We make small electric motors and their components, and machine builders now ask us for a closed-loop motor for compact axes. We need a NEMA 23 servo motor with built-in position feedback, to sell as a catalogue item at 20,000 a year.

1. Output: 100 W, as 0.32 N m continuously at 3,000 rpm, with 0.9 N m for short accelerations. It will be bolted to an aluminium plate of at least 200 x 200 x 6 mm, in air up to 40 °C.
2. Supply: the customer's three-phase servo drive on 24 V DC. It gives up to 6.5 A rms a phase continuously and 18 A briefly.
3. Feedback: steps of 0.2° or finer, an index and three commutation signals, from a 5 V supply. Incremental lines are RS-422.
4. Mounting: NEMA 23, with a 38.1 mm pilot 1.6 mm high and four holes on a 47.14 mm square. M5 socket screws go in from the motor's side.
5. Shaft end: 8 mm diameter, ending 21 mm from the mounting face, with a 3 x 3 x 14 mm key centred 12 mm from that face. Belts pull there with 70 N.
6. Room: body within a 57 mm square, apart from the cable exits. At most 135 mm behind the mounting face, and 55 mm from the shaft's axis to where a cable may bend.
7. Mass: at most 1.0 kg without cables.
8. Protection: IP54, against dust and splashes.
9. Life: 10,000 hours at full speed without servicing. A damaged lead must be replaceable without disturbing the feedback's setting.
10. Leads: the harness stops 150 mm from the motor, in a 15-way high-density D-sub socket and a four-way power cap of 5.08 mm pitch.
11. Works cost: at most €48, leads included.
12. We stamp, wind, turn, mill, grind, mould plastics and assemble. Regular suppliers do forgings, castings of every kind, profiles, deep drawing, powder metal, rubber, springs, magnets, circuit boards, heat treatment, plating and painting.

**Design reasoning**

**100 W between four mounting screws**

The mounting, the shaft end and the drive are fixed, so I start with the space between them. The M5 screws go in from the motor's side, so every piece behind the flange needs its corners cut away. I take a square of 55.5 mm with notches of 5.5 mm radius, which an 8.5 mm screw head passes. That leaves room for a stator 49 mm across.

A bore of 26 mm and a stack of 28 mm give a gap shear of 0.32 / (2π × 0.013² × 0.028) = 11 kPa at the rating, and about 30 kPa at 0.9 N m. Neodymium magnets can do that. Ferrite is cheaper, but has about a third of the remanence. The stack would have to be some three times as long, which adds 56 mm to a motor of 122 mm and breaks the 135 mm limit. I choose eight N42SH arcs on a 19 mm yoke.

The stator has twelve teeth with one coil round each. A winding spread over several slots would run more smoothly, but its end turns cross one another and take length. Mine stand only 4.4 mm beyond the front of the stack. The field alternates at 3,000 / 60 × 4 = 200 Hz. Sheet of 0.35 mm would lose less there, but takes 80 blanks a stack against 56 of 0.5 mm M400-50A. Copper makes most of the heat, so the cost target decides for 0.5 mm.

For the turns I assume 0.8 T in the gap, still to be measured. Four coils of fourteen turns in series give 2 × 56 × 0.866 × 0.8 × 0.028 × 4.08 = 8.9 V peak a phase at 3,000 rpm. That is 1.5 × 8.9 / 314 × √2 = 0.060 N m per ampere rms. With 0.03 N m of drag the motor must make 0.35 N m, or about 5.8 A, and I rate it at 5.9 A. Twelve turns would need 6.8 A, more than the drive gives. More turns would use up the 24 V sooner at speed.

The wire is 0.8 mm thick, so 5.9 A is 12 A/mm². A phase has about 0.2 ohm when hot, and the copper loses 3 × 5.9² × 0.2 = 20.9 W. This is acceptable only because the heat can leave through aluminium to the customer's plate.

**A housing that keeps its grip when warm**

The cheapest layout clamps the bare stack between two end shields, as many stepper motors do. Its sheet edges would rust, and splashes could creep between them, so IP54 rules it out. I enclose the stack in 6063-T6. An extruded profile gives the notches and screw channels without draft, and both seats are then bored in one chucking. A die-cast housing would need draft along 56.5 mm.

Aluminium grows away from steel. The stack is 0.09 mm larger than its seat. At 90 °C the difference in expansion takes 49 × 11.5e-6 × 70 = 0.04 mm of that. At the worst limits of both pieces almost no grip is left, so a 2 mm dowel also keys the stack.

Both shields are A380 die castings, because 20,000 a year pays for the dies, and ribs, posts and hubs then come without cutting. Only the seats, faces and holes are machined. Turned spigots centre the shields in the housing. Four M3 x 65 screws run from the front shield into the rear one, with their heads 0.2 mm below the mounting face.

**Belt pull and bearings**

The bearing centres lie 8.2 and 67 mm behind the mounting face. With 70 N at the key, the front one carries 70 × 79 / 58.8 = 94 N and the rear one 24 N. The 8 mm shaft end needs a larger journal behind it, so that seal and bearing pass over it. That leads to a 6000 at the front and a 608 at the rear.

The front bearing is locked both ways by shoulders and circlips. The rear one floats under a wave washer of about 60 N, so warming cannot jam the pair. An O-ring in its seat keeps the outer ring from creeping. With the spring's push, the front bearing's equivalent load is about 170 N, and both bearings calculate to well over 50,000 hours.

The shaft is stainless 420, ground on its seats. At the 9.7 mm relief under the front bearing's rear edge, bending gives about 15 MPa. At 0.9 N m the key sees 225 N on 11 × 1.2 mm, or 17 MPa.

The yoke is sintered with a rib between each two magnets, and pressed onto the shaft. A thin stainless sleeve keeps any magnet chip out of the 0.5 mm running gap.

**Angle, leads and water**

An optical disc would give finer steps, but it costs more and needs cleaner assembly. A magnet on the shaft's end under a sensor chip gives 2,048 counts, or 0.18° a step, which is enough. A brass holder keeps the steel shaft away from that magnet. Two dowels keep the sensor within 0.25 mm of the axis.

The die-cast cover has a thickened pad that gives two M12 cable glands about 5 mm of thread. Its screws run in pillars outside the sealed room. They clamp it onto collars that squeeze the 2 mm gasket by 0.45 mm, however hard they are tightened. A lip seal closes the shaft, and an O-ring closes each spigot.

Inside the cover each core has a loop of slack. The cover comes off, both inner plugs and the earth lug come free, and the encoder board stays where it is. A new cable is threaded through its gland before its inner contacts are fitted. The outer ends carry the D-sub plug and the four-way power plug.

**Building order**

The rotor is built and balanced first. The stack is welded, insulated and wound, and gets its connection board. Terminals that cut through the enamel save stripping 24 wire ends. After impregnation the housing is heated to 190 °C and shrunk on. The rotor goes into the front shield, the stator slides over it, and the rear shield closes the motor. Seal, key, label, hot-surface sign, encoder board, gasket, leads and cover follow.

**Against the brief**

- 0.32 N m continuously: to be tested. At 5.7 A I calculate 0.31 N m, just short of the rating, which needs about 5.8 A. The rated current is therefore 5.9 A, which gives 0.060 × 5.9 - 0.03 = 0.32 N m for 1.4 W more copper loss. There I estimate about 111 °C in the winding and 86 °C on the case, which is hot to touch. A hot-surface sign therefore sits beside the rating label, and where hands can reach the motor our mounting instructions demand a ventilated guard, which the heat test must include. Without the plate the lasting current falls to about 4 A.
- 0.9 N m peak: missed over the last 300 rpm, and below them to be tested at about 16 A. On 24 V I expect it only up to about 2,700 rpm. Thirteen turns would lift that only to 2,700 × 14 / 13 = 2,900 rpm, so I ask the buyer whether the torque may fall off over the last 300 rpm. If it may not, the winding has to be worked out anew, as the model below has none that holds 0.9 N m up to 3,000 rpm.
- Drive: 5.9 and 16 A are within 6.5 and 18 A, subject to the same tests.
- Feedback: met for step size at 0.18° against 0.2°, with the index, commutation and RS-422 lines provided, all on 5 V. Angular accuracy is to be tested.
- Mounting and shaft end: met, with a 38.1 x 1.6 mm pilot, four 5.2 mm holes on 47.14 mm, and an 8 mm shaft that ends at 21 mm, its 3 x 3 x 14 mm key centred at 12 mm.
- Side load: met, at 15 MPa in the shaft. Even if notches raise that fivefold, 75 MPa is well below the fatigue limit of soft 420, some 250 MPa.
- Room: met. The cover's mouth is widest at 55.8 mm (limit 57), the length is 121.75 mm (135), and the gland caps end 47 mm from the axis (55).
- Mass: met, at about 0.85 kg of the 1.0 kg allowed without cables.
- IP54: to be tested. The stator dowel's hole opens into the sealed room, and relies on its press fit and the label over it; if it leaks, the dowel needs sealing compound. The outer plugs have no seals, so I ask the buyer whether they will lie in a dry, clean place. If not, both ends need sealed connectors.
- 10,000 hours: met for bearing fatigue, at over 50,000. Grease and lip seal are to be tested.
- Lead replacement: met, as the encoder board stays screwed down on its dowels.
- Leads: met, each a little over 200 mm long for the 150 mm to the harness.
- Cost: served by the die-cast shields, the extruded housing, 0.5 mm sheet, the magnetic encoder and the cutting terminals. That this keeps it within €48 isn't shown: pieces, work and leads have to be priced at 20,000 a year.
- Works: the brief doesn't list laser welding, so who makes the stack's seams is still to be settled with the buyer.

design.py (build123d, millimetres) builds the pieces and their assembly, and ends with product, the parts list, where each made piece names the folder of its shop programs. Its other words: bodies: what moves as one, the first standing still; joins: how the copies of a body hold; joints: a tree, each at 0 in the pose drawn; flexible: thin and springy; cables: drawn only; order: each copy with the way it comes from, and how far; show: about six seconds of the product at work; stands: false if it is held, hung or bolted down; mounted: what a wall, door or bench holds; hosted: borne by the machine named in part_of; part_of: the larger machine; in_place: wound, tied or threaded where it sits; yearly: how many are made in a year; spec: the ratings, loads, sizes and flows of such a product; drives: what moves each axis; tools: tool points with their payload; tolerances: datums, sizes and fits that matter, by piece. Part 1 of 2:

FILE: design.py
"""NEMA 23 brushless servo motor: 24 V, 100 W, 0.32 N m at 3000 rpm, 12 slots, 8 poles, magnetic encoder.

In the motor's own frame z runs along the shaft from the mounting face to the cover, and y points up.
"""
import math

from build123d import *


# ---- Ratings
VOLTS, RATED_AMPS, RATED_NM, PEAK_NM, RPM = 24, 5.9, 0.32, 0.9, 3000

# ---- Frame: a square with its corners notched for the mounting bolts
FRAME_W, ARM_W = 55.5, 36.5
CORNER_R, NOTCH_R = 3, 5.5
SCREW_FAR, SCREW_NEAR = 23.6, 14.4  # cover screws lie in the side arms, tie screws in the upper and lower ones
M3, M3_PITCH, M3_CLEAR = 3, 0.5, 3.4
M3_CORE = M3 - M3_PITCH
CAP_HEAD_D, CAP_KEY, PAN_HEAD_D, PAN_HEAD_H = 5.5, 2.5, 5.6, 2.4  # ISO 4762 and ISO 7045
LEAD_IN, EDGE_BREAK = 0.5, 0.3
STOCK = 0.5  # left on die castings where they are machined
DRAFT_OUT, DRAFT_HUB, DRAFT_IN, CAST_R = 1.5, 2, 3, 0.8
SHRINK_FIT, GLUE = 0.09, 0.06  # on the diameter; the shrink fit stays tight at 90 C
DOWEL_D, DOWEL_L, DOWEL_IN, DOWEL_CHAMFER = 2, 6, 3, 0.2  # ISO 2338 m6
DOWEL_DRILL_D, DOWEL_PRESS_D, DOWEL_BOND_D, DOWEL_ROOM_D, DOWEL_DEPTH = 1.8, 1.98, 2.02, 2.2, 3.8
SHIELD_DOWEL = (25, 10.5)  # clocks each shield on the housing before its O-ring enters

# ---- Front shield
FLANGE_R = 3.5
FLANGE_T = 7
MOUNT_PITCH, MOUNT_D = 47.14, 5.2  # NEMA 23
PILOT_D, PILOT_H = 38.1, 1.6  # NEMA 23
FRONT_WEB, FRONT_HUB_D, FRONT_RIB_H = 3, 32, 6
SEAL_D, SEAL_W, SEAL_OVER, SEAL_STOP_D = 20, 4, 0.2, 18  # shaft seal 10 x 20 x 4
FRONT_BORE, FRONT_OD, FRONT_W, FRONT_RACE = 10, 26, 8, 15.1  # bearing 6000
FRONT_BEARING_Z, SHIELD_GAP = 4.2, 0.6
CLIP_T, CLIP_GROOVE_D, CLIP_GROOVE_W, CLIP_LAND = 1.2, 27.2, 1.3, 2  # DIN 472 for a 26 bore
SHAFT_CLIP_T, SHAFT_GROOVE_D, SHAFT_GROOVE_W = 1, 9.6, 1.1  # DIN 471 for a 10 shaft
CLIP_PLAY = 0.05
CLIP_Z = FRONT_BEARING_Z + FRONT_W
CLIP_GROOVE_Z = CLIP_Z + CLIP_T + CLIP_PLAY - CLIP_GROOVE_W
SHAFT_GROOVE_Z = FRONT_BEARING_Z - SHAFT_CLIP_T - CLIP_PLAY
FRONT_HUB_Z = CLIP_GROOVE_Z + CLIP_GROOVE_W + CLIP_LAND + EDGE_BREAK
TIE_L, TIE_SEAT_Z, TIE_HEAD_ROOM = 65, 3.2, 6
SPIGOT_H, SPIGOT_WALL, SPIGOT_PLAY = 3.5, 2.5, 0.04
RING_CORD, RING_GROOVE_W, RING_GROOVE_DEPTH, RING_GROOVE_AT = 1, 1.3, 0.75, 0.8
RING_AT = RING_GROOVE_AT + RING_GROOVE_W / 2
FRONT_RING_D, REAR_RING_D, CREEP_RING_D = 46, 47, 22  # O-ring bores; those on the spigots are stretched 1%

# ---- Housing
HOUSING_L = 56.5
STATOR_SEAT_D, FRONT_SEAT_D, CHANNEL_D = 49, 48, 3.6
STATOR_PIN_L, STATOR_PIN_Z = 4, 43  # a dowel, pressed flush under the label, keys the stack
REAR_Z = FLANGE_T + HOUSING_L
LABEL_W, LABEL_L, LABEL_R, LABEL_T, LABEL_Z = 30, 30, 1, 0.1, FLANGE_T + 39
SIGN_W, SIGN_Z = 20, LABEL_Z - LABEL_L / 2 - 3  # the hot-surface sign's foot, just in front of the label

# ---- Stator
SLOTS, SHEETS, SHEET_T = 12, 56, 0.5
SLOT_ANGLE = 360 / SLOTS
STACK_Z, STACK_L = 21.5, SHEETS * SHEET_T
STATOR_D, STATOR_BORE = STATOR_SEAT_D + SHRINK_FIT, 26
NEEDLE_W = 1.6  # the winder's needle
TOOTH_W, SLOT_MOUTH, SLOT_R = 3.2, NEEDLE_W + 0.5, 0.65
SHOE_TIP, SHOE_BACK, SLOT_FLOOR = 13.7, 14.3, 21.7  # from the axis
STACK_HOLE_D, STACK_HOLE_AT = 1.5, 22.8
STACK_KEYWAY_W, STACK_KEYWAY_AT = DOWEL_D + 0.2, 23.5
SEAM_W, SEAM_AT, SEAMS = 1.5, 24, 3  # grooves that keep the stack's laser seams under its seat
STATOR_CLOCK = -90  # the first tooth points down
LINER_T, LINER_OVER, LINER_FROM = 0.2, 1, 14.7

# ---- End insulators
INSULATOR_D, INSULATOR_BORE, INSULATOR_T = 47, 26.4, 1.5
SKIRT_D, SKIRT_BORE, SKIRT_H = 48, 43.5, 6.7
FENCE_T, FENCE_H = 1.2, 4
SADDLE_W, SADDLE_H = 1.2, 2.7
PEG_D, PEG_H = 1.3, 1.5
TAB_W, TAB_T, TAB_H, TAB_ANGLE = 1.6, 1, 2.8, -16
MOULD_DRAFT, SKIRT_DRAFT = 1, 0.5

# ---- Coils: eight turns, and six nested on their outer end, which leaves the needle a lane of 2 through each slot
WIRE_D, WIRE_PITCH, COIL_TURNS = 0.8, 0.85, (8, 6)
COIL_TO = 21.2
COIL_SIDE = TOOTH_W / 2 + LINER_T + WIRE_D / 2 + 0.02
LAYER_RISE = WIRE_PITCH * math.sin(math.radians(60))
CROSSOVER = 0.8  # at the rear, the second layer climbs by this to cross the first
LEAD_Z, LEAD_BEND_R, LEAD_END = 2.5, 1, 23.5  # the winder lays both ends outward into slots of the skirt

# ---- Coil terminals: pushed over the wire in the skirt's pockets, they cut through its enamel
TERMINAL_AT, TERMINAL_W, TERMINAL_T, TERMINAL_Z, TERMINAL_GRIP = 22.8, 3, 0.4, 0.9, 0.08
TERMINAL_POST_W, TERMINAL_POST_H = 0.9, 2.4

# ---- Boards
BOARD_T = 1.6
WINDING_BOARD_D, WINDING_BOARD_BORE = 48.5, 23.5
LEAD_HOLE_D, NOTCH_W, NOTCH_AT, NOTCH_R_BOARD = 1.3, 2, 22.1, 0.5
PHASE_AT, PHASE_PITCH, PHASE_PIN_D, PHASE_HOLE_D = 16.8, 3.5, 1.5, 1.8  # AMASS MR30
PHASE_W, PHASE_T, PHASE_SOCKET_H, PHASE_PLUG_H, PHASE_ENTRY = 12, 5, 10, 17, 5
PHASE_RIB_H, PHASE_RIB_PITCH, PHASE_RIBS = 0.6, 2.4, 3  # on the plug's sheath
PHASE_WALL, PHASE_CONTACT_D = 0.6, 2
ENCODER_BOARD_W, ENCODER_BOARD_H, ENCODER_BOARD_R = 44, 26, 6
ENCODER_BOARD_Z = REAR_Z + 18
ENCODER_POSTS = [(17.5, 0), (-17, 8), (-17, -8)]
ENCODER_DOWELS = [(0, 9.8), (0, -9.8)]  # in a hole and a slot of the board: they keep the sensor within 0.25 of the axis
BOARD_DOWEL_D, BOARD_SLOT_L = 2.05, 2.6
SIGNAL_AT, SIGNAL_WAYS, SIGNAL_PITCH = 9, 12, 1.25  # JST GH
SIGNAL_W, SIGNAL_T, SIGNAL_H, SIGNAL_FLOOR, SIGNAL_PLUG_H = 18.2, 4.2, 4.2, 1, 5.7
PLUG_GRIP = 0.04

# ---- Rear shield, from its face on the housing
REAR_L = 9
REAR_WEB, REAR_POCKET_D, REAR_HUB_D, REAR_HUB_H = 2.5, 48, 26.8, 10.5
REAR_BORE, REAR_OD, REAR_W, REAR_RACE = 8, 22, 7, 12.5  # bearing 608
WAVE_ROOM, WAVE_BITE, WAVE_T, WAVE_OD, WAVE_ID, WAVES = 1.5, 0.2, 0.3, 21.6, 16.8, 3
# A greased O-ring, squeezed 12%, keeps the floating ring from creeping and lets the wave washer slide it
CREEP_GROOVE_Z, CREEP_GROOVE_DEPTH = 1.5, 0.88
HUB_HOLE_D, POST_D, RIB_T = 13, 7, 2.5
DOWEL_POST_D, DOWEL_POST_TOP = 4.6, ENCODER_BOARD_Z - REAR_Z - 1
WINDOW_W, WINDOW_H = 15, 6.8
LIP_D, LIP_W, LIP_H = 51, 14, 3.5
EARTH_AT = (15, 16.5)
LOCK_D, EYE_D, LOCK_T, LOCK_TEETH = 6, 3.2, 0.4, 6  # toothed washer DIN 6797 A 3.2
THREAD_DEPTH, THREAD_RUN_OUT = 5.8, 1.5
SMALL_SCREW_L, LUG_T, LUG_REACH, LUG_BARREL_D, LUG_BARREL_L = 6, 1, 3.4, 3, 3  # board screws and earth lug

# ---- Rotor
SHAFT_D, SHAFT_OUT = 8, 21
KEY_W, KEY_L, KEY_DEPTH, KEY_Z = 3, 14, 1.8, -12  # DIN 6885 A 3 x 3 x 14
KEYWAY_W = KEY_W - 0.03  # P9
JOURNAL_Z, JOURNAL_OVER = -3, 0.005  # k5
PRESS = 0.02  # 0.005 to 0.024 in the yoke: it holds 14 N m at the least, with 210 MPa of hoop stress at the most
SHAFT_CHAMFER, UNDERCUT, UNDERCUT_W = 0.4, 0.15, 0.7
COLLAR_D, YOKE_BORE, NECK_D, STUB_D, STUB_L = 14, 12, 11, 5, 4
STUB_Z = REAR_Z + REAR_W + 1
POLES, YOKE_D, YOKE_RIB_W, YOKE_RIB_H = 8, 19, 1.8, 0.8  # the ribs leave the magnets the width at which cogging cancels
SLEEVE_D, SLEEVE_T, SLEEVE_L = 25, 0.3, STACK_L - 0.5
MAGNET_D, MAGNET_L = 24.2, STACK_L - 0.3
BALANCE_D, BALANCE_BORE, BALANCE_T = 24.8, YOKE_BORE + 0.05, 2
ROTOR_Z, ROTOR_L = STACK_Z - BALANCE_T, STACK_L + 2 * BALANCE_T
STUB_PLAY = 0.025  # for retaining compound
HOLDER_D, HOLDER_L, TARGET_D, TARGET_T = 9, 7.5, 6, 2.5
TARGET_POCKET_D = TARGET_D + 0.1

# ---- Encoder cover, from its mouth
# The gasket, 50 Shore A, is squeezed 0.45; the thinnest sheet (1.8) on the highest collars (1.65) keeps 0.15
GASKET_T, GASKET_GAP, GASKET_LAND = 2, 1.55, 2.1
COVER_W, COVER_L, COVER_EDGE_R = 55, 47.7, 0.5
STOP_D, STOP_HOLE_D = 4.6, 4.8  # collars that stand through the gasket and set its squeeze
COVER_WALL, COVER_BACK, PILLAR_R, PILLAR_BLEND = 2.6, 3, 3.6, 1.8
COVER_DRAFT, COVER_DRAFT_IN = 0.5, 1
COVER_Z = REAR_Z + REAR_L + GASKET_GAP
MOTOR_L = COVER_Z + COVER_L
PAD_W, PAD_TOP, PAD_R, PAD_FOOT, PAD_CREST = 17.6, 30.3, 2.5, 4, 7.5  # foot and crest of its ramp, from the back
GLAND_BACK, GLAND_PITCH = 19, 18.5
GLAND_Z = [COVER_L - GLAND_BACK - k * GLAND_PITCH for k in range(2)]  # encoder, power
COVER_SCREW_L, COVER_HEAD_D, COVER_SINK_D, HEAD_LAND = 55, 5.2, 5.9, 0.25  # ISO 7046
COVER_SCREW_Z = MOTOR_L - (COVER_SINK_D - COVER_HEAD_D) / 2

# ---- Cable glands, M12 x 1.5 to EN 62444
GLAND_D, GLAND_THREAD_PITCH, GLAND_THREAD_L, GLAND_BORE = 12, 1.5, 6, 8
GLAND_AF, GLAND_CORNERS, GLAND_HEX_H, GLAND_NECK_H = 14, 15.4, 3, 6
GLAND_RING_D, GLAND_RING_T = 14, 0.4
CAP_D, CAP_Z, CAP_H, CAP_R, CAP_SKIRT = 13.7, 4.7, 11.6, 3, 2
CABLE_D = 6.2
CORE_D, SIGNAL_CORE_D, LOOP_R = 1.7, 0.8, 6

# ---- Plugs at the cables' ends, from their mating faces
HOOD_W, HOOD_T, HOOD_H, HOOD_R, HOOD_WALL = 19, 12.5, 22, 1, 1.2
EAR_W, EAR_T, EAR_H = 31, 9.5, 8.5
HOOD_COLLAR_D, HOOD_COLLAR_H, HOOD_COLLAR_BLEND, HOOD_MOUTH_D = 12, 2, 0.5, 8.5
HOOD_SCREW_PITCH, HOOD_SCREW_Z, HOOD_SCREW_D, HOOD_SCREW_L, HOOD_HEAD_D = 14, 15, 2, 10, 3.8
HOOD_PLAY, HOOD_SINK, HOOD_THREAD, INSERT_H = 0.3, 0.3, 0.4, 5
TONGUE_T, TONGUE_H, TONGUE_Z = 9.7, 1, 2.5  # the hood's halves shut round the insert's tongue
JACK_PITCH, JACK_D, JACK_THREAD = 25, 2.845, 0.635  # D-sub shell E, IEC 60807-3: 4-40 UNC
JACK_END_L, JACK_FLOAT = 4, 4.2  # the end is as long as the socket's posts take, and draws back into the ear
JACK_WAIST_D = 2
JACK_HEAD_D, JACK_HEAD_H = 4.2, 1.8
SHELL_W, SHELL_T, SHELL_H = 16.9, 8.3, 5.9  # D-sub shell E, IEC 60807
SHELL_R, SHELL_LEAN, SHELL_WALL = 2.5, 10, 0.4
PIN_D, PIN_PITCH, PIN_ROWS = 0.76, 2.29, 1.98  # D-sub HD15
POWER_WAYS, POWER_PITCH = 4, 5.08  # Commercial MATE-N-LOK
POWER_W, POWER_T, POWER_H, POWER_NOSE = 22, 8, 20, 12
LATCH_AT, LATCH_T, LATCH_W, LATCH_ROOT, LATCH_END = 13.6, 1.1, 5, 2, 4.5
BARB_H, BARB_Z, BARB_RAMP = 1, -1.5, 15
RELIEF_W, RELIEF_T, RELIEF_H, RELIEF_Z = 24, 12, 14, 5

# ---- Places
AXIS_HEIGHT = COVER_W / 2 + COVER_L * math.tan(math.radians(COVER_DRAFT))
MOTOR = Location((0, MOTOR_L, AXIS_HEIGHT), (90, 0, 0))
STATOR = MOTOR * Location((0, 0, STACK_Z), (0, 0, STATOR_CLOCK))
PHASE = STATOR * Pos(PHASE_AT, 0, STACK_L + SKIRT_H + BOARD_T)
SIGNAL = MOTOR * Pos(SIGNAL_AT, 0, ENCODER_BOARD_Z + BOARD_T)
EARTH = MOTOR * Location((*EARTH_AT, REAR_Z + REAR_HUB_H), (0, 0, 180))
GLAND_SEATS = [Location((0, PAD_TOP, z), (-90, 0, 0)) for z in GLAND_Z]
GLANDS = [MOTOR * Pos(0, 0, COVER_Z) * seat * Pos(0, 0, GLAND_RING_T) for seat in GLAND_SEATS]
SCREW_CLOCK, GLAND_CLOCK, CAP_CLOCK = 12, 22, 10  # as tightened
DSUB = Location((65.4, 66, 52.9), (21, -14, 37))
POWER = Location((60.5, 80, 81.5), (18, -13, 41))
HANKS = [[(1, 19.5, 85), (10, 23, 104), (25, 30, 106), (36.3, 36, 85), (34.2, 38, 70.5), (27, 39, 66.5), (18.5, 40, 71), (12, 42, 86), (18, 47, 108), (37, 53, 111), (53.8, 56, 86)],
         [(1, 38, 85), (10, 37, 103), (25, 39, 105), (36.5, 44, 85.5), (33.5, 46, 70), (25, 47, 65), (14.5, 48, 70), (7.3, 50, 86), (11, 56, 113), (28, 63, 128), (47, 69, 121)]]

ON_Z = (Align.CENTER, Align.CENTER, Align.MIN)
UNDER_Z = (Align.CENTER, Align.CENTER, Align.MAX)
FROM_AXIS = (Align.MIN, Align.CENTER)


def four(x, y):
    return [(x, y), (-x, y), (-x, -y), (x, -y)]


def slope(angle):
    return math.tan(math.radians(angle))


def turned(x, y, angle):
    c, s = math.cos(math.radians(angle)), math.sin(math.radians(angle))
    return x * c - y * s, x * s + y * c


COVER_SCREWS = four(SCREW_FAR, SCREW_NEAR)
TIE_SCREWS = four(SCREW_NEAR, SCREW_FAR)
MOUNT_HOLES = four(MOUNT_PITCH / 2, MOUNT_PITCH / 2)
STACK_HOLES = [turned(STACK_HOLE_AT, 0, tooth * SLOT_ANGLE) for tooth in (2, -2)]
PHASE_PINS = [(0, k * PHASE_PITCH) for k in (-1, 0, 1)]


def cross_corners(width, grow=0.0):
    """Corners (x, y, radius) of the notched square, moved outward by grow."""
    far, near = width / 2 + grow, ARM_W / 2 + grow
    corner = max(CORNER_R + grow, PILLAR_BLEND)
    quarter = [(far, near, corner), (near, near, NOTCH_R - grow), (near, far, corner)]
    return [(*turned(x, y, angle), r) for angle in range(0, 360, 90) for x, y, r in quarter]


def slot_half(x):
    """Half the width of a slot between two parallel-sided teeth, x from the axis."""
    return x * slope(SLOT_ANGLE / 2) - TOOTH_W / 2 / math.cos(math.radians(SLOT_ANGLE / 2))


def slot_corners():
    """Corners (x, y, radius) of the slot that lies along x."""
    side = [(STATOR_BORE / 2 - 1, SLOT_MOUTH / 2, 0.3), (SHOE_TIP, SLOT_MOUTH / 2, 0.3),
            (SHOE_BACK, slot_half(SHOE_BACK), SLOT_R), (SLOT_FLOOR, slot_half(SLOT_FLOOR), SLOT_R)]
    return [(x, -y, r) for x, y, r in side] + side[::-1]


def coil_runs():
    """Where the wire passes through the slots, in winding order: inward on the first layer, outward on the second."""
    first, second = ([(COIL_TO - (k + layer / 2) * WIRE_PITCH, COIL_SIDE + layer * LAYER_RISE) for k in range(turns)]
                     for layer, turns in enumerate(COIL_TURNS))
    return [(x, side * y) for x, y in first + second[::-1] for side in (1, -1)]


def coil_levels():
    """z at which the first lead, each half turn and the last lead leave the straight."""
    bend, step = STACK_L + LEAD_Z - LEAD_BEND_R, 2 * COIL_TURNS[0] - 1
    return [bend, *(STACK_L + LINER_OVER + CROSSOVER * (k >= step) if k % 2 else -LINER_OVER for k in range(len(coil_runs()) - 1)), bend]


def terminal_angles():
    """The two terminals of each coil, counter-clockwise; each stands straight outside its lead."""
    runs = coil_runs()
    return [k * SLOT_ANGLE + math.degrees(math.atan2(y, x)) for k in range(SLOTS) for x, y in (runs[-1], runs[0])]


def terminal_places():
    return [Rot(0, 0, angle) * Pos(TERMINAL_AT, 0, 0) for angle in terminal_angles()]


def rounded(corners):
    """A sketch from corners (x, y, radius)."""
    with BuildSketch() as outline:
        Polygon(*[(x, y) for x, y, _ in corners], align=None)
        for x, y, r in corners:
            if r:
                fillet(outline.vertices().sort_by_distance((x, y, 0))[0], r)
    return outline.sketch


def half_section(points):
    """A sketch to revolve about z, from points (diameter, z)."""
    with BuildSketch(Plane.XZ) as profile:
        Polygon(*[(d / 2, z) for d, z in points], align=None)
    return profile.sketch


def drafted_ring(inside, outside, z, height, draft_in=DRAFT_IN, draft_out=DRAFT_IN):
    """The section of a cast or moulded ring that stands on z; a negative height hangs from it."""
    lean_in, lean_out = (2 * abs(height) * slope(a) for a in (draft_in, draft_out))
    return half_section([(inside, z), (outside, z), (outside - lean_out, z + height), (inside + lean_in if inside else 0, z + height)])


def drafted(outline, z, height, angle):
    """An outline that stands on z and narrows upward by its draft."""
    base = Plane.XY.offset(z)
    with BuildPart() as prism:
        with BuildSketch(base):
            add(outline)
        extrude(amount=height)
        draft(prism.faces().filter_by(Plane.XY, reverse=True), base, angle)
    return prism.part


def edges_at(builder, z):
    """The edges of all flat faces at height z."""
    return builder.faces().filter_by(Plane.XY).filter_by_position(Axis.Z, z - 0.01, z + 0.01).edges()


def spigot_cut(seat, z, way):
    """What the lathe takes off round a spigot that stands on z: its face, its seat and its O-ring groove."""
    d, beyond = seat - SPIGOT_PLAY, 2 * FRAME_W
    root, end = d - 2 * RING_GROOVE_DEPTH, RING_GROOVE_AT + RING_GROOVE_W
    steps = [(beyond, 0), (d, 0), (d, RING_GROOVE_AT), (root, RING_GROOVE_AT), (root, end), (d, end),
             (d, SPIGOT_H - LEAD_IN), (d - 4 * LEAD_IN, SPIGOT_H + LEAD_IN), (beyond, SPIGOT_H + LEAD_IN)]
    return half_section([(across, z + way * up) for across, up in steps])


def tapped_hole():
    """The room of a blind M3 hole under z = 0: thread, run-out and drill point."""
    floor = -THREAD_DEPTH - THREAD_RUN_OUT
    with BuildPart() as hole:
        revolve(half_section([(0, 0), (M3, 0), (M3, -THREAD_DEPTH), (M3_CORE, -THREAD_DEPTH), (M3_CORE, floor), (0, floor - 0.3 * M3_CORE)]))
    return hole.part


def dowel_seat(d, drilled):
    """The room of a blind reamed hole under z = 0; the dowel stops where the reamer did."""
    with BuildPart() as hole:
        revolve(half_section([(0, 0), (DOWEL_DRILL_D, 0), (DOWEL_DRILL_D, -drilled), (0, -drilled - 0.3 * DOWEL_DRILL_D)]))
        Cylinder(d / 2, DOWEL_IN, align=UNDER_Z)
    return hole.part


def dowel_room():
    """The room of a countersunk blind hole under z = 0, for a dowel's free end."""
    with BuildPart() as hole:
        revolve(half_section([(0, 0), (DOWEL_ROOM_D + 2 * EDGE_BREAK, 0), (DOWEL_ROOM_D, -EDGE_BREAK),
                              (DOWEL_ROOM_D, -DOWEL_DEPTH), (0, -DOWEL_DEPTH - 0.3 * DOWEL_ROOM_D)]))
    return hole.part


def front_casting():
    """The front shield as it leaves the die; the parting is the flange's back."""
    parting = FLANGE_T + STOCK
    well = FRONT_SEAT_D - 2 * SPIGOT_WALL
    with BuildPart() as casting:
        with BuildSketch(Plane.XY.offset(parting)):
            RectangleRounded(FRAME_W, FRAME_W, FLANGE_R)
        extrude(amount=-FLANGE_T - 2 * STOCK, taper=DRAFT_OUT)
        revolve(drafted_ring(0, PILOT_D + 2 * STOCK, -STOCK, STOCK - PILOT_H))
        revolve(drafted_ring(0, FRONT_SEAT_D + 2.5 * STOCK, parting, SPIGOT_H - STOCK))
        revolve(drafted_ring(0, well, FLANGE_T + SPIGOT_H, FRONT_WEB - FLANGE_T - SPIGOT_H), mode=Mode.SUBTRACT)
        revolve(drafted_ring(0, FRONT_HUB_D, FRONT_WEB, FRONT_HUB_Z - FRONT_WEB, draft_out=DRAFT_HUB))
        with BuildSketch(Plane.XY.offset(FRONT_WEB)):
            with PolarLocations((FRONT_HUB_D + well) / 4, 4, 45):
                Rectangle((well - FRONT_HUB_D) / 2 + 2, RIB_T)
        extrude(amount=FRONT_RIB_H, taper=DRAFT_HUB)
        rib_ends = casting.edges(Select.LAST).filter_by_position(Axis.Z, FRONT_WEB + 1, FRONT_WEB + FRONT_RIB_H - 1)
        fillet(rib_ends, 1.5 * CAST_R)
        fillet(edges_at(casting, FRONT_WEB), CAST_R)
        core_end = FRONT_BEARING_Z + STOCK
        revolve(drafted_ring(0, FRONT_OD - STOCK, FRONT_HUB_Z, core_end - FRONT_HUB_Z), mode=Mode.SUBTRACT)
        fillet(edges_at(casting, core_end), CAST_R)
        revolve(drafted_ring(0, SEAL_STOP_D - STOCK, -PILOT_H, core_end + PILOT_H), mode=Mode.SUBTRACT)
    return casting.part


def make_front_shield():
    seal_floor, clip_end = SEAL_W - PILOT_H, CLIP_GROOVE_Z + CLIP_GROOVE_W
    with BuildPart() as shield:
        add(front_casting())
        revolve(spigot_cut(FRONT_SEAT_D, FLANGE_T, 1), mode=Mode.SUBTRACT)
        # mounting face and pilot
        revolve(half_section([(0, -PILOT_H), (PILOT_D - 2 * EDGE_BREAK, -PILOT_H), (PILOT_D, EDGE_BREAK - PILOT_H), (PILOT_D, 0),
                              (2 * FRAME_W, 0), (2 * FRAME_W, -FLANGE_T), (0, -FLANGE_T)]), mode=Mode.SUBTRACT)
        # seal seat, bearing seat and circlip groove
        revolve(half_section([(0, -PILOT_H), (SEAL_D + 2 * LEAD_IN, -PILOT_H), (SEAL_D, LEAD_IN - PILOT_H), (SEAL_D, seal_floor),
                              (SEAL_STOP_D, seal_floor), (SEAL_STOP_D, FRONT_BEARING_Z), (FRONT_OD, FRONT_BEARING_Z),
                              (FRONT_OD, CLIP_GROOVE_Z), (CLIP_GROOVE_D, CLIP_GROOVE_Z), (CLIP_GROOVE_D, clip_end), (FRONT_OD, clip_end),
                              (FRONT_OD, FRONT_HUB_Z - EDGE_BREAK), (FRONT_OD + 2 * EDGE_BREAK, FRONT_HUB_Z), (0, FRONT_HUB_Z)]), mode=Mode.SUBTRACT)
        with Locations(*MOUNT_HOLES):
            Hole(MOUNT_D / 2)
        with Locations(Rot(180, 0, 0)), Locations(*TIE_SCREWS):
            CounterBoreHole(M3_CLEAR / 2, TIE_HEAD_ROOM / 2, TIE_SEAT_Z)
        with Locations((*SHIELD_DOWEL, FLANGE_T)):
            add(dowel_room(), mode=Mode.SUBTRACT)
    return shield.part


def make_housing():
    """A length of extruded profile, bored for the stator and both spigots."""
    shoulder, lead = STACK_Z - FLANGE_T, 2 * LEAD_IN * slope(30)
    with BuildPart() as housing:
        extrude(rounded(cross_corners(FRAME_W)), HOUSING_L)
        revolve(half_section([(0, 0), (FRONT_SEAT_D + lead, 0), (FRONT_SEAT_D, LEAD_IN), (FRONT_SEAT_D, shoulder), (STATOR_SEAT_D, shoulder),
                              (STATOR_SEAT_D, HOUSING_L - LEAD_IN), (STATOR_SEAT_D + lead, HOUSING_L), (0, HOUSING_L)]), mode=Mode.SUBTRACT)
        with Locations(*TIE_SCREWS):
            Hole(CHANNEL_D / 2)
        with Locations(Location((*SHIELD_DOWEL, 0), (180, 0, 0)), (*SHIELD_DOWEL, HOUSING_L)):
            add(dowel_seat(DOWEL_PRESS_D, DOWEL_IN), mode=Mode.SUBTRACT)
        with Locations(Location((0, FRAME_W / 2, STATOR_PIN_Z - FLANGE_T), (-90, 0, 0))):
            Hole(DOWEL_PRESS_D / 2, STATOR_PIN_L)
    return housing.part


def make_rating_label():
    with BuildPart() as label:
        with BuildSketch():
            RectangleRounded(LABEL_W, LABEL_L, LABEL_R)
        extrude(amount=LABEL_T)
    return label.part


def make_hot_surface_sign():
    """A printed warning triangle that stands on y = 0."""
    half = SIGN_W / 2
    with BuildPart() as sign:
        extrude(rounded([(-half, 0, LABEL_R), (half, 0, LABEL_R), (0, half * slope(60), LABEL_R)]), LABEL_T)
    return sign.part


def rear_casting():
    """The rear shield as it leaves the die; the parting is its face toward the housing."""
    post_h = ENCODER_BOARD_Z - REAR_Z
    web = Plane.XY.offset(REAR_WEB)
    with BuildPart() as casting:
        add(drafted(rounded(cross_corners(FRAME_W)), -STOCK, REAR_L + STOCK, 1))
        revolve(drafted_ring(STATOR_SEAT_D - 2 * SPIGOT_WALL, STATOR_SEAT_D + 2.5 * STOCK, -STOCK, STOCK - SPIGOT_H))
        # four lips that centre the gasket and the cover
        with BuildSketch(Plane.XY.offset(REAR_L)):
            Rectangle(FRAME_W, LIP_W)
            Rectangle(LIP_W, FRAME_W)
            Circle(LIP_D / 2, mode=Mode.INTERSECT)
        extrude(amount=LIP_H, taper=DRAFT_OUT)
        # a collar round each cover screw stops the cover at the gasket's squeeze
        with BuildSketch(Plane.XY.offset(REAR_L)):
            with Locations(*COVER_SCREWS):
                Circle(STOP_D / 2)
        extrude(amount=GASKET_GAP, taper=DRAFT_IN)
        revolve(drafted_ring(0, REAR_POCKET_D, REAR_L + LIP_H, REAR_WEB - REAR_L - LIP_H), mode=Mode.SUBTRACT)
        revolve(drafted_ring(0, REAR_HUB_D, -STOCK, REAR_HUB_H + STOCK, draft_out=DRAFT_HUB))
        # posts for the encoder board and the earth screw, each ribbed to the hub and the rim
        with BuildSketch(web):
            with Locations(*ENCODER_POSTS):
                Circle(POST_D / 2)
        extrude(amount=post_h - REAR_WEB, taper=DRAFT_OUT)
        with BuildSketch(web):
            with Locations(EARTH_AT):
                Circle(POST_D / 2)
        extrude(amount=REAR_HUB_H + STOCK - REAR_WEB, taper=DRAFT_OUT)
        with BuildSketch(web):
            for x, y in (*ENCODER_POSTS, EARTH_AT):
                with PolarLocations(REAR_OD / 2 + 1, 1, math.degrees(math.atan2(y, x))):
                    Rectangle((REAR_POCKET_D - REAR_OD - 1) / 2, RIB_T + 1, align=FROM_AXIS)
        extrude(amount=REAR_L - REAR_WEB - 2, taper=DRAFT_IN)
        fillet(edges_at(casting, REAR_WEB), CAST_R)
        # two posts on the hub carry the encoder board's dowels
        with BuildSketch(Plane.XY.offset(REAR_HUB_H)):
            with Locations(*ENCODER_DOWELS):
                Circle(DOWEL_POST_D / 2)
        extrude(amount=DOWEL_POST_TOP - REAR_HUB_H, taper=DRAFT_OUT)
        fillet(edges_at(casting, REAR_HUB_H).sort_by(SortBy.LENGTH)[:2], CAST_R)
        # window for the phase socket, with a lead-in
        with BuildSketch(web.offset(CAST_R)):
            with Locations((0, -PHASE_AT)):
                RectangleRounded(WINDOW_W, WINDOW_H, 2 * CAST_R)
        extrude(amount=-REAR_WEB - STOCK - CAST_R, taper=DRAFT_IN, mode=Mode.SUBTRACT)
        chamfer(casting.edges(Select.LAST).group_by(Axis.Z)[0], LEAD_IN)
        core_end = REAR_W + WAVE_ROOM - STOCK
        revolve(drafted_ring(0, REAR_OD - STOCK, -STOCK, core_end + STOCK), mode=Mode.SUBTRACT)
        fillet(edges_at(casting, core_end), CAST_R)
        revolve(drafted_ring(0, HUB_HOLE_D, REAR_HUB_H, core_end - REAR_HUB_H), mode=Mode.SUBTRACT)
    return casting.part


def make_rear_shield():
    floor = REAR_W + WAVE_ROOM
    tops = [(x, y, ENCODER_BOARD_Z - REAR_Z) for x, y in ENCODER_POSTS] + [(*EARTH_AT, REAR_HUB_H)]
    with BuildPart() as shield:
        add(rear_casting())
        revolve(spigot_cut(STATOR_SEAT_D, 0, -1), mode=Mode.SUBTRACT)
        revolve(half_section([(0, -STOCK), (REAR_OD + 2 * LEAD_IN, -STOCK), (REAR_OD, LEAD_IN - STOCK), (REAR_OD, floor), (0, floor)]), mode=Mode.SUBTRACT)
        with Locations((0, 0, CREEP_GROOVE_Z)):
            Cylinder(REAR_OD / 2 + CREEP_GROOVE_DEPTH, RING_GROOVE_W, align=ON_Z, mode=Mode.SUBTRACT)
        with Locations(tops[-1]):
            Cylinder(POST_D / 2, 2 * STOCK, align=ON_Z, mode=Mode.SUBTRACT)  # bright seat for the earth lug
        with Locations(*tops):
            add(tapped_hole(), mode=Mode.SUBTRACT)
        with Locations(Rot(180, 0, 0)), Locations(*TIE_SCREWS):
            add(tapped_hole(), mode=Mode.SUBTRACT)
        with Locations(*COVER_SCREWS):
            Hole(M3 / 2)
        with Locations((0, 0, DOWEL_POST_TOP)), Locations(*ENCODER_DOWELS):
            add(dowel_seat(DOWEL_BOND_D, DOWEL_DEPTH), mode=Mode.SUBTRACT)
        with Locations(Location((*SHIELD_DOWEL, 0), (180, 0, 0))):
            add(dowel_room(), mode=Mode.SUBTRACT)
    return shield.part


def cover_mouth(depth):
    """The cover's opening: a pillar round each screw keeps its hole out of the sealed room."""
    grow = depth * slope(COVER_DRAFT_IN) - COVER_WALL
    wall_x, wall_y = COVER_W / 2 + grow, ARM_W / 2 + grow
    with BuildSketch() as mouth:
        add(rounded(cross_corners(COVER_W, grow)))
        with Locations(*four(SCREW_FAR + PILLAR_R, SCREW_NEAR + PILLAR_R)):
            RectangleRounded(4 * PILLAR_R, 4 * PILLAR_R, PILLAR_R, mode=Mode.SUBTRACT)
        for x, y in four(wall_x, SCREW_NEAR - PILLAR_R) + four(SCREW_FAR - PILLAR_R, wall_y):
            fillet(mouth.vertices().sort_by_distance((x, y, 0))[0], PILLAR_BLEND)
    return mouth.sketch


def cover_casting():
    """The encoder cover's cast skin; the parting is its mouth."""
    length = COVER_L + STOCK
    flare, depth = length * slope(COVER_DRAFT), length - COVER_BACK
    foot, rise = COVER_W / 2, PAD_TOP - COVER_W / 2
    with BuildPart() as casting:
        # gland pad, with a ramp toward the back
        with BuildSketch(Plane.XY.offset(-STOCK)):
            with Locations((0, PAD_TOP + STOCK + 0.1)):
                RectangleRounded(PAD_W, 4 * rise, PAD_R, align=(Align.CENTER, Align.MAX))
        extrude(amount=length - PAD_FOOT, taper=COVER_DRAFT)
        with BuildSketch(Plane.YZ):
            Polygon((foot, COVER_L - PAD_FOOT), (foot + 2 * rise, COVER_L + PAD_FOOT - 2 * PAD_CREST), (foot + 2 * rise, COVER_L), align=None)
        extrude(amount=PAD_W, both=True, mode=Mode.SUBTRACT)
        add(drafted(rounded(cross_corners(COVER_W, flare)), -STOCK, length, COVER_DRAFT))
        fillet(edges_at(casting, COVER_L), COVER_EDGE_R)
        roots = casting.edges().filter_by_position(Axis.Y, foot, foot + flare).filter_by_position(Axis.X, -PAD_W / 2, PAD_W / 2)
        fillet(roots.filter_by_position(Axis.Z, 0, COVER_L - PAD_FOOT), CAST_R)
        ramp = casting.faces().sort_by_distance((0, foot + rise / 2, COVER_L - (PAD_FOOT + PAD_CREST) / 2))[0]
        fillet(ramp.edges(), CAST_R)
        add(drafted(cover_mouth(depth), -STOCK, depth, COVER_DRAFT_IN), mode=Mode.SUBTRACT)
        fillet(edges_at(casting, COVER_L - COVER_BACK), CAST_R)
    return casting.part


def make_encoder_cover():
    with BuildPart() as cover:
        add(cover_casting())
        split(bisect_by=Plane.XY)  # the mouth is faced flat for the gasket
        with Locations((0, PAD_TOP, 0)):
            Box(2 * PAD_W, 4 * STOCK, COVER_L, align=(Align.CENTER, Align.MIN, Align.MIN), mode=Mode.SUBTRACT)
        with Locations(*GLAND_SEATS):
            Hole(GLAND_D / 2, GLAND_THREAD_L)
        with Locations((0, 0, COVER_L)), Locations(*COVER_SCREWS):
            CounterSinkHole(M3_CLEAR / 2, COVER_SINK_D / 2, counter_sink_angle=90)
    return cover.part


def gasket_window():
    """Corners (x, y, radius) of the gasket's opening, which leaves a land round each cover screw."""
    far, near = FRAME_W / 2 - GASKET_LAND, ARM_W / 2 - GASKET_LAND
    land_x, land_y = SCREW_FAR - PILLAR_R, SCREW_NEAR - PILLAR_R
    quarter = [(far, land_y, PILLAR_BLEND), (land_x, land_y, PILLAR_R), (land_x, near + 1.3, PILLAR_BLEND), (near, near + 4.3, 3), (near, far, 1.5)]
    half = quarter + [(-x, y, r) for x, y, r in quarter[::-1]]
    return half + [(-x, -y, r) for x, y, r in half]


def make_cover_gasket():
    with BuildPart() as gasket:
        with BuildSketch():
            add(rounded(cross_corners(FRAME_W)))
            add(rounded(gasket_window()), mode=Mode.SUBTRACT)
            with Locations(*COVER_SCREWS):
                Circle(STOP_HOLE_D / 2, mode=Mode.SUBTRACT)
        extrude(amount=GASKET_T)
    return gasket.part


def rim_notches():
    """Corners (x, y, radius) of the keyway behind the upper tooth, and of the seams' grooves, which are too narrow for the housing's pin."""
    notches = [(STACK_KEYWAY_W, STACK_KEYWAY_AT, 180), *((SEAM_W, SEAM_AT, k * 360 / SEAMS) for k in range(SEAMS))]
    beyond = STATOR_D / 2 + SHEET_T
    return [[(*turned((floor + beyond) / 2 + x, y, angle), 0.3) for x, y in four((beyond - floor) / 2, width / 2)] for width, floor, angle in notches]


def make_lamination():
    """Its two holes clock it on the stacking fixture's pins, and later take the insulators' pegs, one way only."""
    with BuildPart() as lamination:
        with BuildSketch():
            Circle(STATOR_D / 2)
            Circle(STATOR_BORE / 2, mode=Mode.SUBTRACT)
            with PolarLocations(0, SLOTS, SLOT_ANGLE / 2):
                add(rounded(slot_corners()), mode=Mode.SUBTRACT)
            with Locations(*STACK_HOLES):
                Circle(STACK_HOLE_D / 2, mode=Mode.SUBTRACT)
            for notch in rim_notches():
                add(rounded(notch), mode=Mode.SUBTRACT)
        extrude(amount=SHEET_T)
    return lamination.part


def stack_cap(outside, skirt_bore, skirt_h):
    """What both insulators have: a saddle and a fence on each tooth, a skirt round the coils, and two pegs that clock them on the stack."""
    plate = Plane.XY.offset(INSULATOR_T)
    fence_at = INSULATOR_BORE / 2 + 0.2
    with BuildPart() as cap:
        with BuildSketch():
            Circle(outside / 2)
            Circle(INSULATOR_BORE / 2, mode=Mode.SUBTRACT)
            with PolarLocations(0, SLOTS, SLOT_ANGLE / 2):
                add(rounded(slot_corners()), mode=Mode.SUBTRACT)
        extrude(amount=INSULATOR_T)
        revolve(drafted_ring(skirt_bore, outside, INSULATOR_T, skirt_h - INSULATOR_T, SKIRT_DRAFT, SKIRT_DRAFT))
        with BuildSketch(plate):
            with PolarLocations(fence_at, SLOTS):
                Rectangle(FENCE_T, TOOTH_W - 0.2, align=FROM_AXIS)
        extrude(amount=FENCE_H - INSULATOR_T, taper=MOULD_DRAFT)
        with BuildSketch(plate):
            with PolarLocations(fence_at + FENCE_T / 2, SLOTS):
                Rectangle(skirt_bore / 2 - fence_at, SADDLE_W, align=FROM_AXIS)
        extrude(amount=SADDLE_H - INSULATOR_T, taper=MOULD_DRAFT)
        with BuildSketch():
            with Locations(*STACK_HOLES):
                Circle(PEG_D / 2)
        extrude(amount=-PEG_H, taper=2 * MOULD_DRAFT)
    return cap.part


def make_end_insulator():
    """Caps the stack's front; it passes under the housing's pin."""
    return stack_cap(INSULATOR_D, INSULATOR_D - 2 * FENCE_T, FENCE_H)


def make_terminal_insulator():
    """Caps the stack's rear; its skirt stops the slot liners, holds the terminals and carries the winding board."""
    with BuildPart() as insulator:
        add(stack_cap(SKIRT_D, SKIRT_BORE, SKIRT_H))
        # a slot holds each end of the wire across its terminal's pocket
        with BuildSketch(Plane.XY.offset(LEAD_Z - WIRE_D / 2 - 0.2)):
            with Locations(*terminal_places()):
                Rectangle(TERMINAL_W, WIRE_D)
        extrude(amount=SKIRT_H, taper=-MOULD_DRAFT, mode=Mode.SUBTRACT)
        with BuildSketch(Plane.XY.offset(TERMINAL_Z)):
            with Locations(*terminal_places()):
                Rectangle(TERMINAL_T, TERMINAL_W - TERMINAL_GRIP)
        extrude(amount=SKIRT_H, mode=Mode.SUBTRACT)
        # a tab leads the board onto the terminals' posts
        with BuildSketch(Plane.XY.offset(SKIRT_H)):
            with PolarLocations(TERMINAL_AT, 1, TAB_ANGLE):
                Rectangle(TAB_T, TAB_W)
        extrude(amount=TAB_H, taper=MOULD_DRAFT)
    return insulator.part


def liner_corners():
    """Corners (x, y, radius) of the film that lies on the slot's floor and flanks."""
    inset = LINER_T / math.cos(math.radians(SLOT_ANGLE / 2))
    tip, floor = LINER_FROM + LINER_T * math.sin(math.radians(SLOT_ANGLE / 2)), SLOT_FLOOR - LINER_T
    side = [(SLOT_FLOOR, slot_half(SLOT_FLOOR), SLOT_R), (LINER_FROM, slot_half(LINER_FROM), 0),
            (tip, slot_half(tip) - inset, 0), (floor, slot_half(floor) - inset, SLOT_R - LINER_T)]
    return side + [(x, -y, r) for x, y, r in side[::-1]]


def make_slot_liner():
    with BuildPart() as liner:
        extrude(rounded(liner_corners()), STACK_L + 2 * LINER_OVER, dir=(0, 0, 1))
    return liner.part


def coil_path():
    """The wire's centre line, from one terminal round the tooth to the other."""
    runs, levels = coil_runs(), coil_levels()
    start, finish = (Vector(*run).normalized() for run in (runs[0], runs[-1]))
    high = Vector(0, 0, STACK_L + LEAD_Z)
    with BuildLine() as path:
        lead_in = Line(high + start * LEAD_END, high + Vector(*runs[0]) + start * LEAD_BEND_R)
        TangentArc(lead_in @ 1, (*runs[0], levels[0]), tangent=-start)
        for k, run in enumerate(runs):
            Line((*run, levels[k]), (*run, levels[k + 1]))
            if k + 1 < len(runs):
                TangentArc((*run, levels[k + 1]), (*runs[k + 1], levels[k + 1]), tangent=(0, 0, 1 if k % 2 else -1))
        lead_out = TangentArc((*runs[-1], levels[-1]), high + Vector(*runs[-1]) + finish * LEAD_BEND_R, tangent=(0, 0, 1))
        Line(lead_out @ 1, high + finish * LEAD_END)
    return path.wire()


def make_coil():
    """Fourteen turns of enamelled wire round one tooth, with both leads at the rear."""
    path = coil_path()
    with BuildPart() as coil:
        with BuildSketch(Plane(path @ 0, z_dir=path % 0)):
            Circle(WIRE_D / 2)
        sweep(path=path)
    return coil.part


def make_coil_terminal():
    """A slotted blade with a pointed solder post; its barbs and the waist that it cuts in the wire are left off"""
    blade, post, slit = TERMINAL_W / 2, TERMINAL_POST_W / 2, (WIRE_D - TERMINAL_GRIP) / 2
    tip = SKIRT_H + TERMINAL_POST_H
    side = [(slit, LEAD_Z + 2 * WIRE_D), (slit, TERMINAL_Z + LEAD_IN), (slit + EDGE_BREAK, TERMINAL_Z), (blade - EDGE_BREAK, TERMINAL_Z),
            (blade, TERMINAL_Z + LEAD_IN), (blade, SKIRT_H - EDGE_BREAK), (post, SKIRT_H - EDGE_BREAK), (post, tip - LEAD_IN), (post - EDGE_BREAK, tip)]
    with BuildPart() as terminal:
        with BuildSketch(Plane.YZ):
            Polygon(*side, *[(-y, z) for y, z in side[::-1]], align=None)
        extrude(amount=TERMINAL_T / 2, both=True)
    return terminal.part


def make_winding_board():
    """Joins the twelve coils into three phases in star."""
    with BuildPart() as board:
        with BuildSketch() as outline:
            Circle(WINDING_BOARD_D / 2)
            Circle(WINDING_BOARD_BORE / 2, mode=Mode.SUBTRACT)
            with PolarLocations(NOTCH_AT, 1, TAB_ANGLE):
                RectangleRounded(2 * NOTCH_W, NOTCH_W, NOTCH_R_BOARD, align=FROM_AXIS, mode=Mode.SUBTRACT)
        extrude(outline.sketch, BOARD_T)
        with Locations(*terminal_places()):
            Hole(LEAD_HOLE_D / 2)
        with Locations((PHASE_AT, 0)), Locations(*PHASE_PINS):
            Hole(PHASE_HOLE_D / 2)
    return board.part


def make_encoder_board():
    """AS5047D angle sensor on the axis underneath; line driver and socket on top."""
    with BuildPart() as board:
        with BuildSketch():
            RectangleRounded(ENCODER_BOARD_W, ENCODER_BOARD_H, ENCODER_BOARD_R)
            with Locations(ENCODER_DOWELS[1]):
                SlotOverall(BOARD_SLOT_L, BOARD_DOWEL_D, rotation=90, mode=Mode.SUBTRACT)
        extrude(amount=BOARD_T)
        with Locations(ENCODER_DOWELS[0]):
            Hole(BOARD_DOWEL_D / 2)
        with Locations(*ENCODER_POSTS):
            Hole(M3_CLEAR / 2)
    return board.part


def shaft_steps():
    """(diameter, from, to): output end, front journal, collar, rotor seat, neck, rear journal, encoder stub."""
    sizes = [SHAFT_D, FRONT_BORE + JOURNAL_OVER, COLLAR_D, YOKE_BORE + PRESS, NECK_D, REAR_BORE + JOURNAL_OVER, STUB_D - STUB_PLAY]
    ends = [-SHAFT_OUT, JOURNAL_Z, CLIP_Z, ROTOR_Z, ROTOR_Z + ROTOR_L + LEAD_IN, REAR_Z, STUB_Z, STUB_Z + STUB_L]
    return list(zip(sizes, ends, ends[1:]))


def shaft_reliefs():
    """(diameter, z) of the grinding relief at the shoulder of each bearing journal and of the rotor seat."""
    return [(d - 2 * UNDERCUT, z) for d, z in ((FRONT_BORE, CLIP_Z - UNDERCUT_W), (YOKE_BORE, ROTOR_Z), (REAR_BORE, REAR_Z))]


def make_shaft():
    with BuildPart() as shaft:
        for d, start, end in shaft_steps():
            with Locations((0, 0, start)):
                Cylinder(d / 2, end - start, align=ON_Z)
        shoulders = shaft.faces().filter_by(Plane.XY)
        chamfer([face.outer_wire().edge() for face in shoulders], SHAFT_CHAMFER)
        for d, z in shaft_reliefs():
            with Locations((0, 0, z)):
                add(tube(COLLAR_D, d, UNDERCUT_W), mode=Mode.SUBTRACT)
        with Locations((0, 0, SHAFT_GROOVE_Z)):
            add(tube(COLLAR_D, SHAFT_GROOVE_D, SHAFT_GROOVE_W), mode=Mode.SUBTRACT)
        with BuildSketch(Plane.XZ.offset(KEY_DEPTH - SHAFT_D / 2)):
            with Locations((0, KEY_Z)):
                SlotOverall(KEY_L, KEYWAY_W, rotation=90)
        extrude(amount=-KEY_W, mode=Mode.SUBTRACT)
    return shaft.part


def make_key():
    with BuildPart() as key:
        with BuildSketch(Plane.XZ):
            SlotOverall(KEY_L, KEY_W, rotation=90)
        extrude(amount=-KEY_W)
    return key.part


def yoke_outline():
    """A round with a rib between each two magnets."""
    with BuildSketch() as outline:
        Circle(YOKE_D / 2)
        with PolarLocations(YOKE_D / 2, POLES, 180 / POLES):
            RectangleRounded(2 * YOKE_RIB_H, YOKE_RIB_W, 0.3)
    return outline.sketch


def make_rotor_yoke():
    with BuildPart() as yoke:
        extrude(yoke_outline(), STACK_L)
        Hole(YOKE_BORE / 2)
        chamfer([face.inner_wires()[0].edge() for face in yoke.faces().filter_by(Plane.XY)], LEAD_IN)
    return yoke.part


def make_rotor_magnet():
    """Magnetised through its thickness, north and south outward in turn."""
    with BuildPart() as magnet:
        with BuildSketch() as ring:
            Circle(MAGNET_D / 2)
            Circle((YOKE_D + GLUE) / 2, mode=Mode.SUBTRACT)
            with PolarLocations(0, POLES, 180 / POLES):
                Rectangle(MAGNET_D, YOKE_RIB_W + 0.2, align=FROM_AXIS, mode=Mode.SUBTRACT)
        extrude(ring.faces().sort_by(Axis.X)[-1], MAGNET_L)
    return magnet.part


def make_balance_ring():
    """Closes an end of the magnets, and is drilled where the rotor is heavy."""
    with BuildPart() as ring:
        Cylinder(BALANCE_D / 2, BALANCE_T, align=ON_Z)
        Hole(BALANCE_BORE / 2)
        chamfer(ring.edges().filter_by(GeomType.CIRCLE), EDGE_BREAK)
    return ring.part


def tube(outside, inside, length):
    with BuildPart() as ring:
        Cylinder(outside / 2, length, align=ON_Z)
        Hole(inside / 2)
    return ring.part


def make_rotor_sleeve():
    return tube(SLEEVE_D, SLEEVE_D - 2 * SLEEVE_T, SLEEVE_L)


def make_magnet_holder():
    """Brass keeps the steel shaft out of the encoder magnet's field."""
    with BuildPart() as holder:
        Cylinder(HOLDER_D / 2, HOLDER_L, align=ON_Z)
        with Locations((0, 0, HOLDER_L)):
            CounterBoreHole(STUB_D / 2, TARGET_POCKET_D / 2, TARGET_T)
        rims = holder.edges().filter_by(GeomType.CIRCLE).group_by(Axis.Z)
        chamfer(rims[0] + rims[-1], EDGE_BREAK)
    return holder.part


def make_encoder_magnet():
    """Magnetised across its diameter."""
    with BuildPart() as magnet:
        Cylinder(TARGET_D / 2, TARGET_T, align=ON_Z)
    return magnet.part


def make_circlip():
    with BuildPart() as clip:
        with BuildSketch():
            Circle(CLIP_GROOVE_D / 2)
            with Locations((0, 0.5)):
                Circle(CLIP_GROOVE_D / 2 - 2.3, mode=Mode.SUBTRACT)
            with PolarLocations(FRONT_OD / 2 - 1.7, 2, 68, 88):
                Circle(1.9)
                Circle(0.9, mode=Mode.SUBTRACT)
            Rectangle(5.5, FRONT_OD, align=(Align.CENTER, Align.MIN), mode=Mode.SUBTRACT)
        extrude(amount=CLIP_T)
    return clip.part

def make_shaft_circlip():
    """Takes a push on the shaft's end into the front bearing."""
    with BuildPart() as clip:
        with BuildSketch():
            with Locations((0, -0.4)):
                Circle(SHAFT_GROOVE_D / 2 + 1.4)
            with PolarLocations(SHAFT_GROOVE_D / 2 + 1.4, 2, 72, 72):
                Circle(1.3)
                Circle(0.75, mode=Mode.SUBTRACT)
            Circle(SHAFT_GROOVE_D / 2, mode=Mode.SUBTRACT)
            Rectangle(1.4, FRONT_BORE, align=(Align.CENTER, Align.MIN), mode=Mode.SUBTRACT)
        extrude(amount=SHAFT_CLIP_T)
    return clip.part


def make_dowel(length):
    with BuildPart() as dowel:
        Cylinder(DOWEL_D / 2, length, align=ON_Z)
        chamfer(dowel.edges().filter_by(GeomType.CIRCLE), DOWEL_CHAMFER)
    return dowel.part


def make_wave_washer():
    """2.8 high when free; it is drawn a little into the bearing and the seat's floor, which it presses apart."""
    rise = (WAVE_ROOM - WAVE_T) / 2 + WAVE_BITE
    rims = [Edge.make_spline([Vector(*turned(d / 2, 0, angle), rise * math.cos(math.radians(WAVES * angle)) - WAVE_T / 2)
                              for angle in range(0, 360, 10)], periodic=True) for d in (WAVE_ID, WAVE_OD)]
    with BuildPart() as washer:
        add(Solid.extrude(Face.make_surface_from_curves(*rims), (0, 0, WAVE_T)))
    return washer.part


def make_shaft_seal():
    """Fitted with its lip toward the outside."""
    rim, lip = SEAL_D + SEAL_OVER, FRONT_BORE - 0.3
    with BuildPart() as seal:
        revolve(half_section([(rim, 0), (rim, SEAL_W), (SEAL_D - 2.4, SEAL_W), (SEAL_D - 2.4, 1.2), (lip + 3, 1.2),
                              (lip + 2.6, SEAL_W - 0.4), (lip + 1, SEAL_W - 0.4), (lip, SEAL_W - 1.2), (lip + 1.3, 0)]))
    return seal.part


def make_o_ring(bore):
    with BuildPart() as ring:
        Torus((bore + RING_CORD) / 2, RING_CORD / 2)
    return ring.part


def cross_recess(span):
    """The room of a Phillips recess under z = 0."""
    with BuildPart() as recess:
        with BuildSketch():
            Rectangle(span, 0.26 * span)
            Rectangle(0.26 * span, span)
            Rectangle(0.5 * span, 0.5 * span, rotation=45)
        extrude(amount=-0.55 * span)
        Cone(0.15 * span, 0.53 * span, 0.55 * span, align=UNDER_Z, mode=Mode.INTERSECT)
    return recess.part


def make_countersunk_screw(d, head, length):
    tip = HEAD_LAND - length
    with BuildPart() as screw:
        revolve(half_section([(0, HEAD_LAND), (head, HEAD_LAND), (head, 0), (d, (d - head) / 2),
                              (d, tip + EDGE_BREAK), (d - 2 * EDGE_BREAK, tip), (0, tip)]))
        with Locations((0, 0, HEAD_LAND)):
            add(cross_recess(0.62 * head), mode=Mode.SUBTRACT)
    return screw.part


def make_tie_screw():
    with BuildPart() as screw:
        Cylinder(M3 / 2, TIE_L, align=UNDER_Z)
        Cylinder(CAP_HEAD_D / 2, M3, align=ON_Z)
        with BuildSketch(Plane.XY.offset(M3)):
            RegularPolygon(CAP_KEY / 2, 6, major_radius=False)
        extrude(amount=-1.6, mode=Mode.SUBTRACT)
    return screw.part


def make_pan_screw():
    with BuildPart() as screw:
        Cylinder(M3 / 2, SMALL_SCREW_L, align=UNDER_Z)
        Cylinder(PAN_HEAD_D / 2, PAN_HEAD_H, align=ON_Z)
        fillet(screw.edges().sort_by(Axis.Z)[-1], 1.1)
        with Locations((0, 0, PAN_HEAD_H)):
            add(cross_recess(3), mode=Mode.SUBTRACT)
    return screw.part


def make_earth_lug():
    """A crimped ring terminal."""
    barrel = Plane.YZ.offset(LUG_REACH + LUG_BARREL_L)
    with BuildPart() as lug:
        with BuildSketch():
            Circle(PAN_HEAD_D / 2)
            Rectangle(LUG_REACH + 1, LUG_BARREL_D - 0.4, align=FROM_AXIS)
            Circle(EYE_D / 2, mode=Mode.SUBTRACT)
        extrude(amount=LUG_T)
        with BuildSketch(barrel):
            with Locations((0, LUG_BARREL_D / 2)):
                Circle(LUG_BARREL_D / 2 - 0.1)
        extrude(amount=-LUG_BARREL_L)
        with Locations(barrel), Locations((0, LUG_BARREL_D / 2)):
            Hole(CORE_D / 2, LUG_BARREL_L - 0.5)
    return lug.part


def make_lock_washer():
    with BuildPart() as washer:
        with BuildSketch():
            Circle(LOCK_D / 2)
            Circle(EYE_D / 2, mode=Mode.SUBTRACT)
            with PolarLocations(LOCK_D / 2, LOCK_TEETH):
                Rectangle(1.4, 1.2, mode=Mode.SUBTRACT)
        extrude(amount=LOCK_T)
    return washer.part


def gland_hexagon():
    """Spanner flats, with their corners turned round and chamfered on both faces."""
    with BuildPart() as hexagon:
        revolve(half_section([(0, 0), (CAP_D, 0), (GLAND_CORNERS, EDGE_BREAK), (GLAND_CORNERS, GLAND_HEX_H - EDGE_BREAK),
                              (CAP_D, GLAND_HEX_H), (0, GLAND_HEX_H)]))
        with BuildSketch():
            RegularPolygon(GLAND_AF / 2, 6, major_radius=False)
        extrude(amount=GLAND_HEX_H, mode=Mode.INTERSECT)
    return hexagon.part


def make_gland_body():
    with BuildPart() as body:
        add(gland_hexagon())
        Cylinder(GLAND_D / 2, GLAND_THREAD_L, align=UNDER_Z)
        Cylinder(GLAND_D / 2, GLAND_HEX_H + GLAND_NECK_H, align=ON_Z)
        Hole(GLAND_BORE / 2)
    return body.part


def make_gland_cap():
    with BuildPart() as cap:
        Cylinder(CAP_D / 2, CAP_H, align=ON_Z)
        fillet(cap.edges().sort_by(Axis.Z)[-1], CAP_R)
        with Locations((0, 0, CAP_SKIRT)):
            add(gland_hexagon())
        revolve(half_section([(0, 0), (GLAND_D, 0), (GLAND_D, CAP_H - 4), (GLAND_BORE + 1, CAP_H - 1),
                              (CABLE_D + 1, CAP_H - 1), (CABLE_D + 1, CAP_H), (0, CAP_H)]), mode=Mode.SUBTRACT)
    return cap.part


def make_gland_insert():
    """The cap's cone squeezes it onto the cable."""
    return tube(GLAND_BORE + 1.6, CABLE_D, CAP_Z + CAP_H - 1 - GLAND_HEX_H - GLAND_NECK_H)


def make_phase_socket():
    with BuildPart() as socket:
        with BuildSketch():
            add(phase_outline(0))
        extrude(amount=PHASE_SOCKET_H)
        with BuildSketch(Plane.XY.offset(PHASE_SOCKET_H)):
            add(phase_outline(PHASE_WALL))
        extrude(amount=-PHASE_ENTRY, mode=Mode.SUBTRACT)
        with Locations(*PHASE_PINS):
            Cylinder(PHASE_PIN_D / 2, BOARD_T + 0.3, align=UNDER_Z)
            Cylinder(PHASE_CONTACT_D / 2, PHASE_SOCKET_H - 1, align=ON_Z)
    return socket.part


def phase_outline(inset):
    """One end is round and one square, so that the plug fits one way."""
    x, y = PHASE_T / 2 - inset, PHASE_W / 2 - inset
    return rounded([(x, y, x - 0.2), (-x, y, x - 0.2), (-x, -y, 0.4), (x, -y, 0.4)])


def make_phase_plug():
    """With its ribbed sheath over the solder cups, it stands clear of the rear shield for two fingers."""
    with BuildPart() as plug:
        extrude(phase_outline(0), PHASE_PLUG_H)
        with BuildSketch(*[Plane.XY.offset(PHASE_PLUG_H - k * PHASE_RIB_PITCH) for k in range(PHASE_RIBS)]):
            RectangleRounded(PHASE_T + PHASE_RIB_H, PHASE_W + 2 * PHASE_RIB_H, 1)
        extrude(amount=-PHASE_RIB_PITCH / 2)
        extrude(phase_outline(PHASE_WALL), -PHASE_ENTRY + 0.2)
        with Locations(*PHASE_PINS):
            Cylinder((PHASE_CONTACT_D - PLUG_GRIP) / 2, PHASE_ENTRY, align=UNDER_Z, mode=Mode.SUBTRACT)
        with Locations((0, 0, PHASE_PLUG_H)), Locations(*PHASE_PINS):
            Hole(CORE_D / 2 + 0.1, 3)
    return plug.part


def make_signal_socket():
    with BuildPart() as socket:
        Box(SIGNAL_T, SIGNAL_W, SIGNAL_H, align=ON_Z)
        with BuildSketch(Plane.XY.offset(SIGNAL_FLOOR)):
            add(signal_outline(0))
        extrude(amount=SIGNAL_H, mode=Mode.SUBTRACT)
    return socket.part
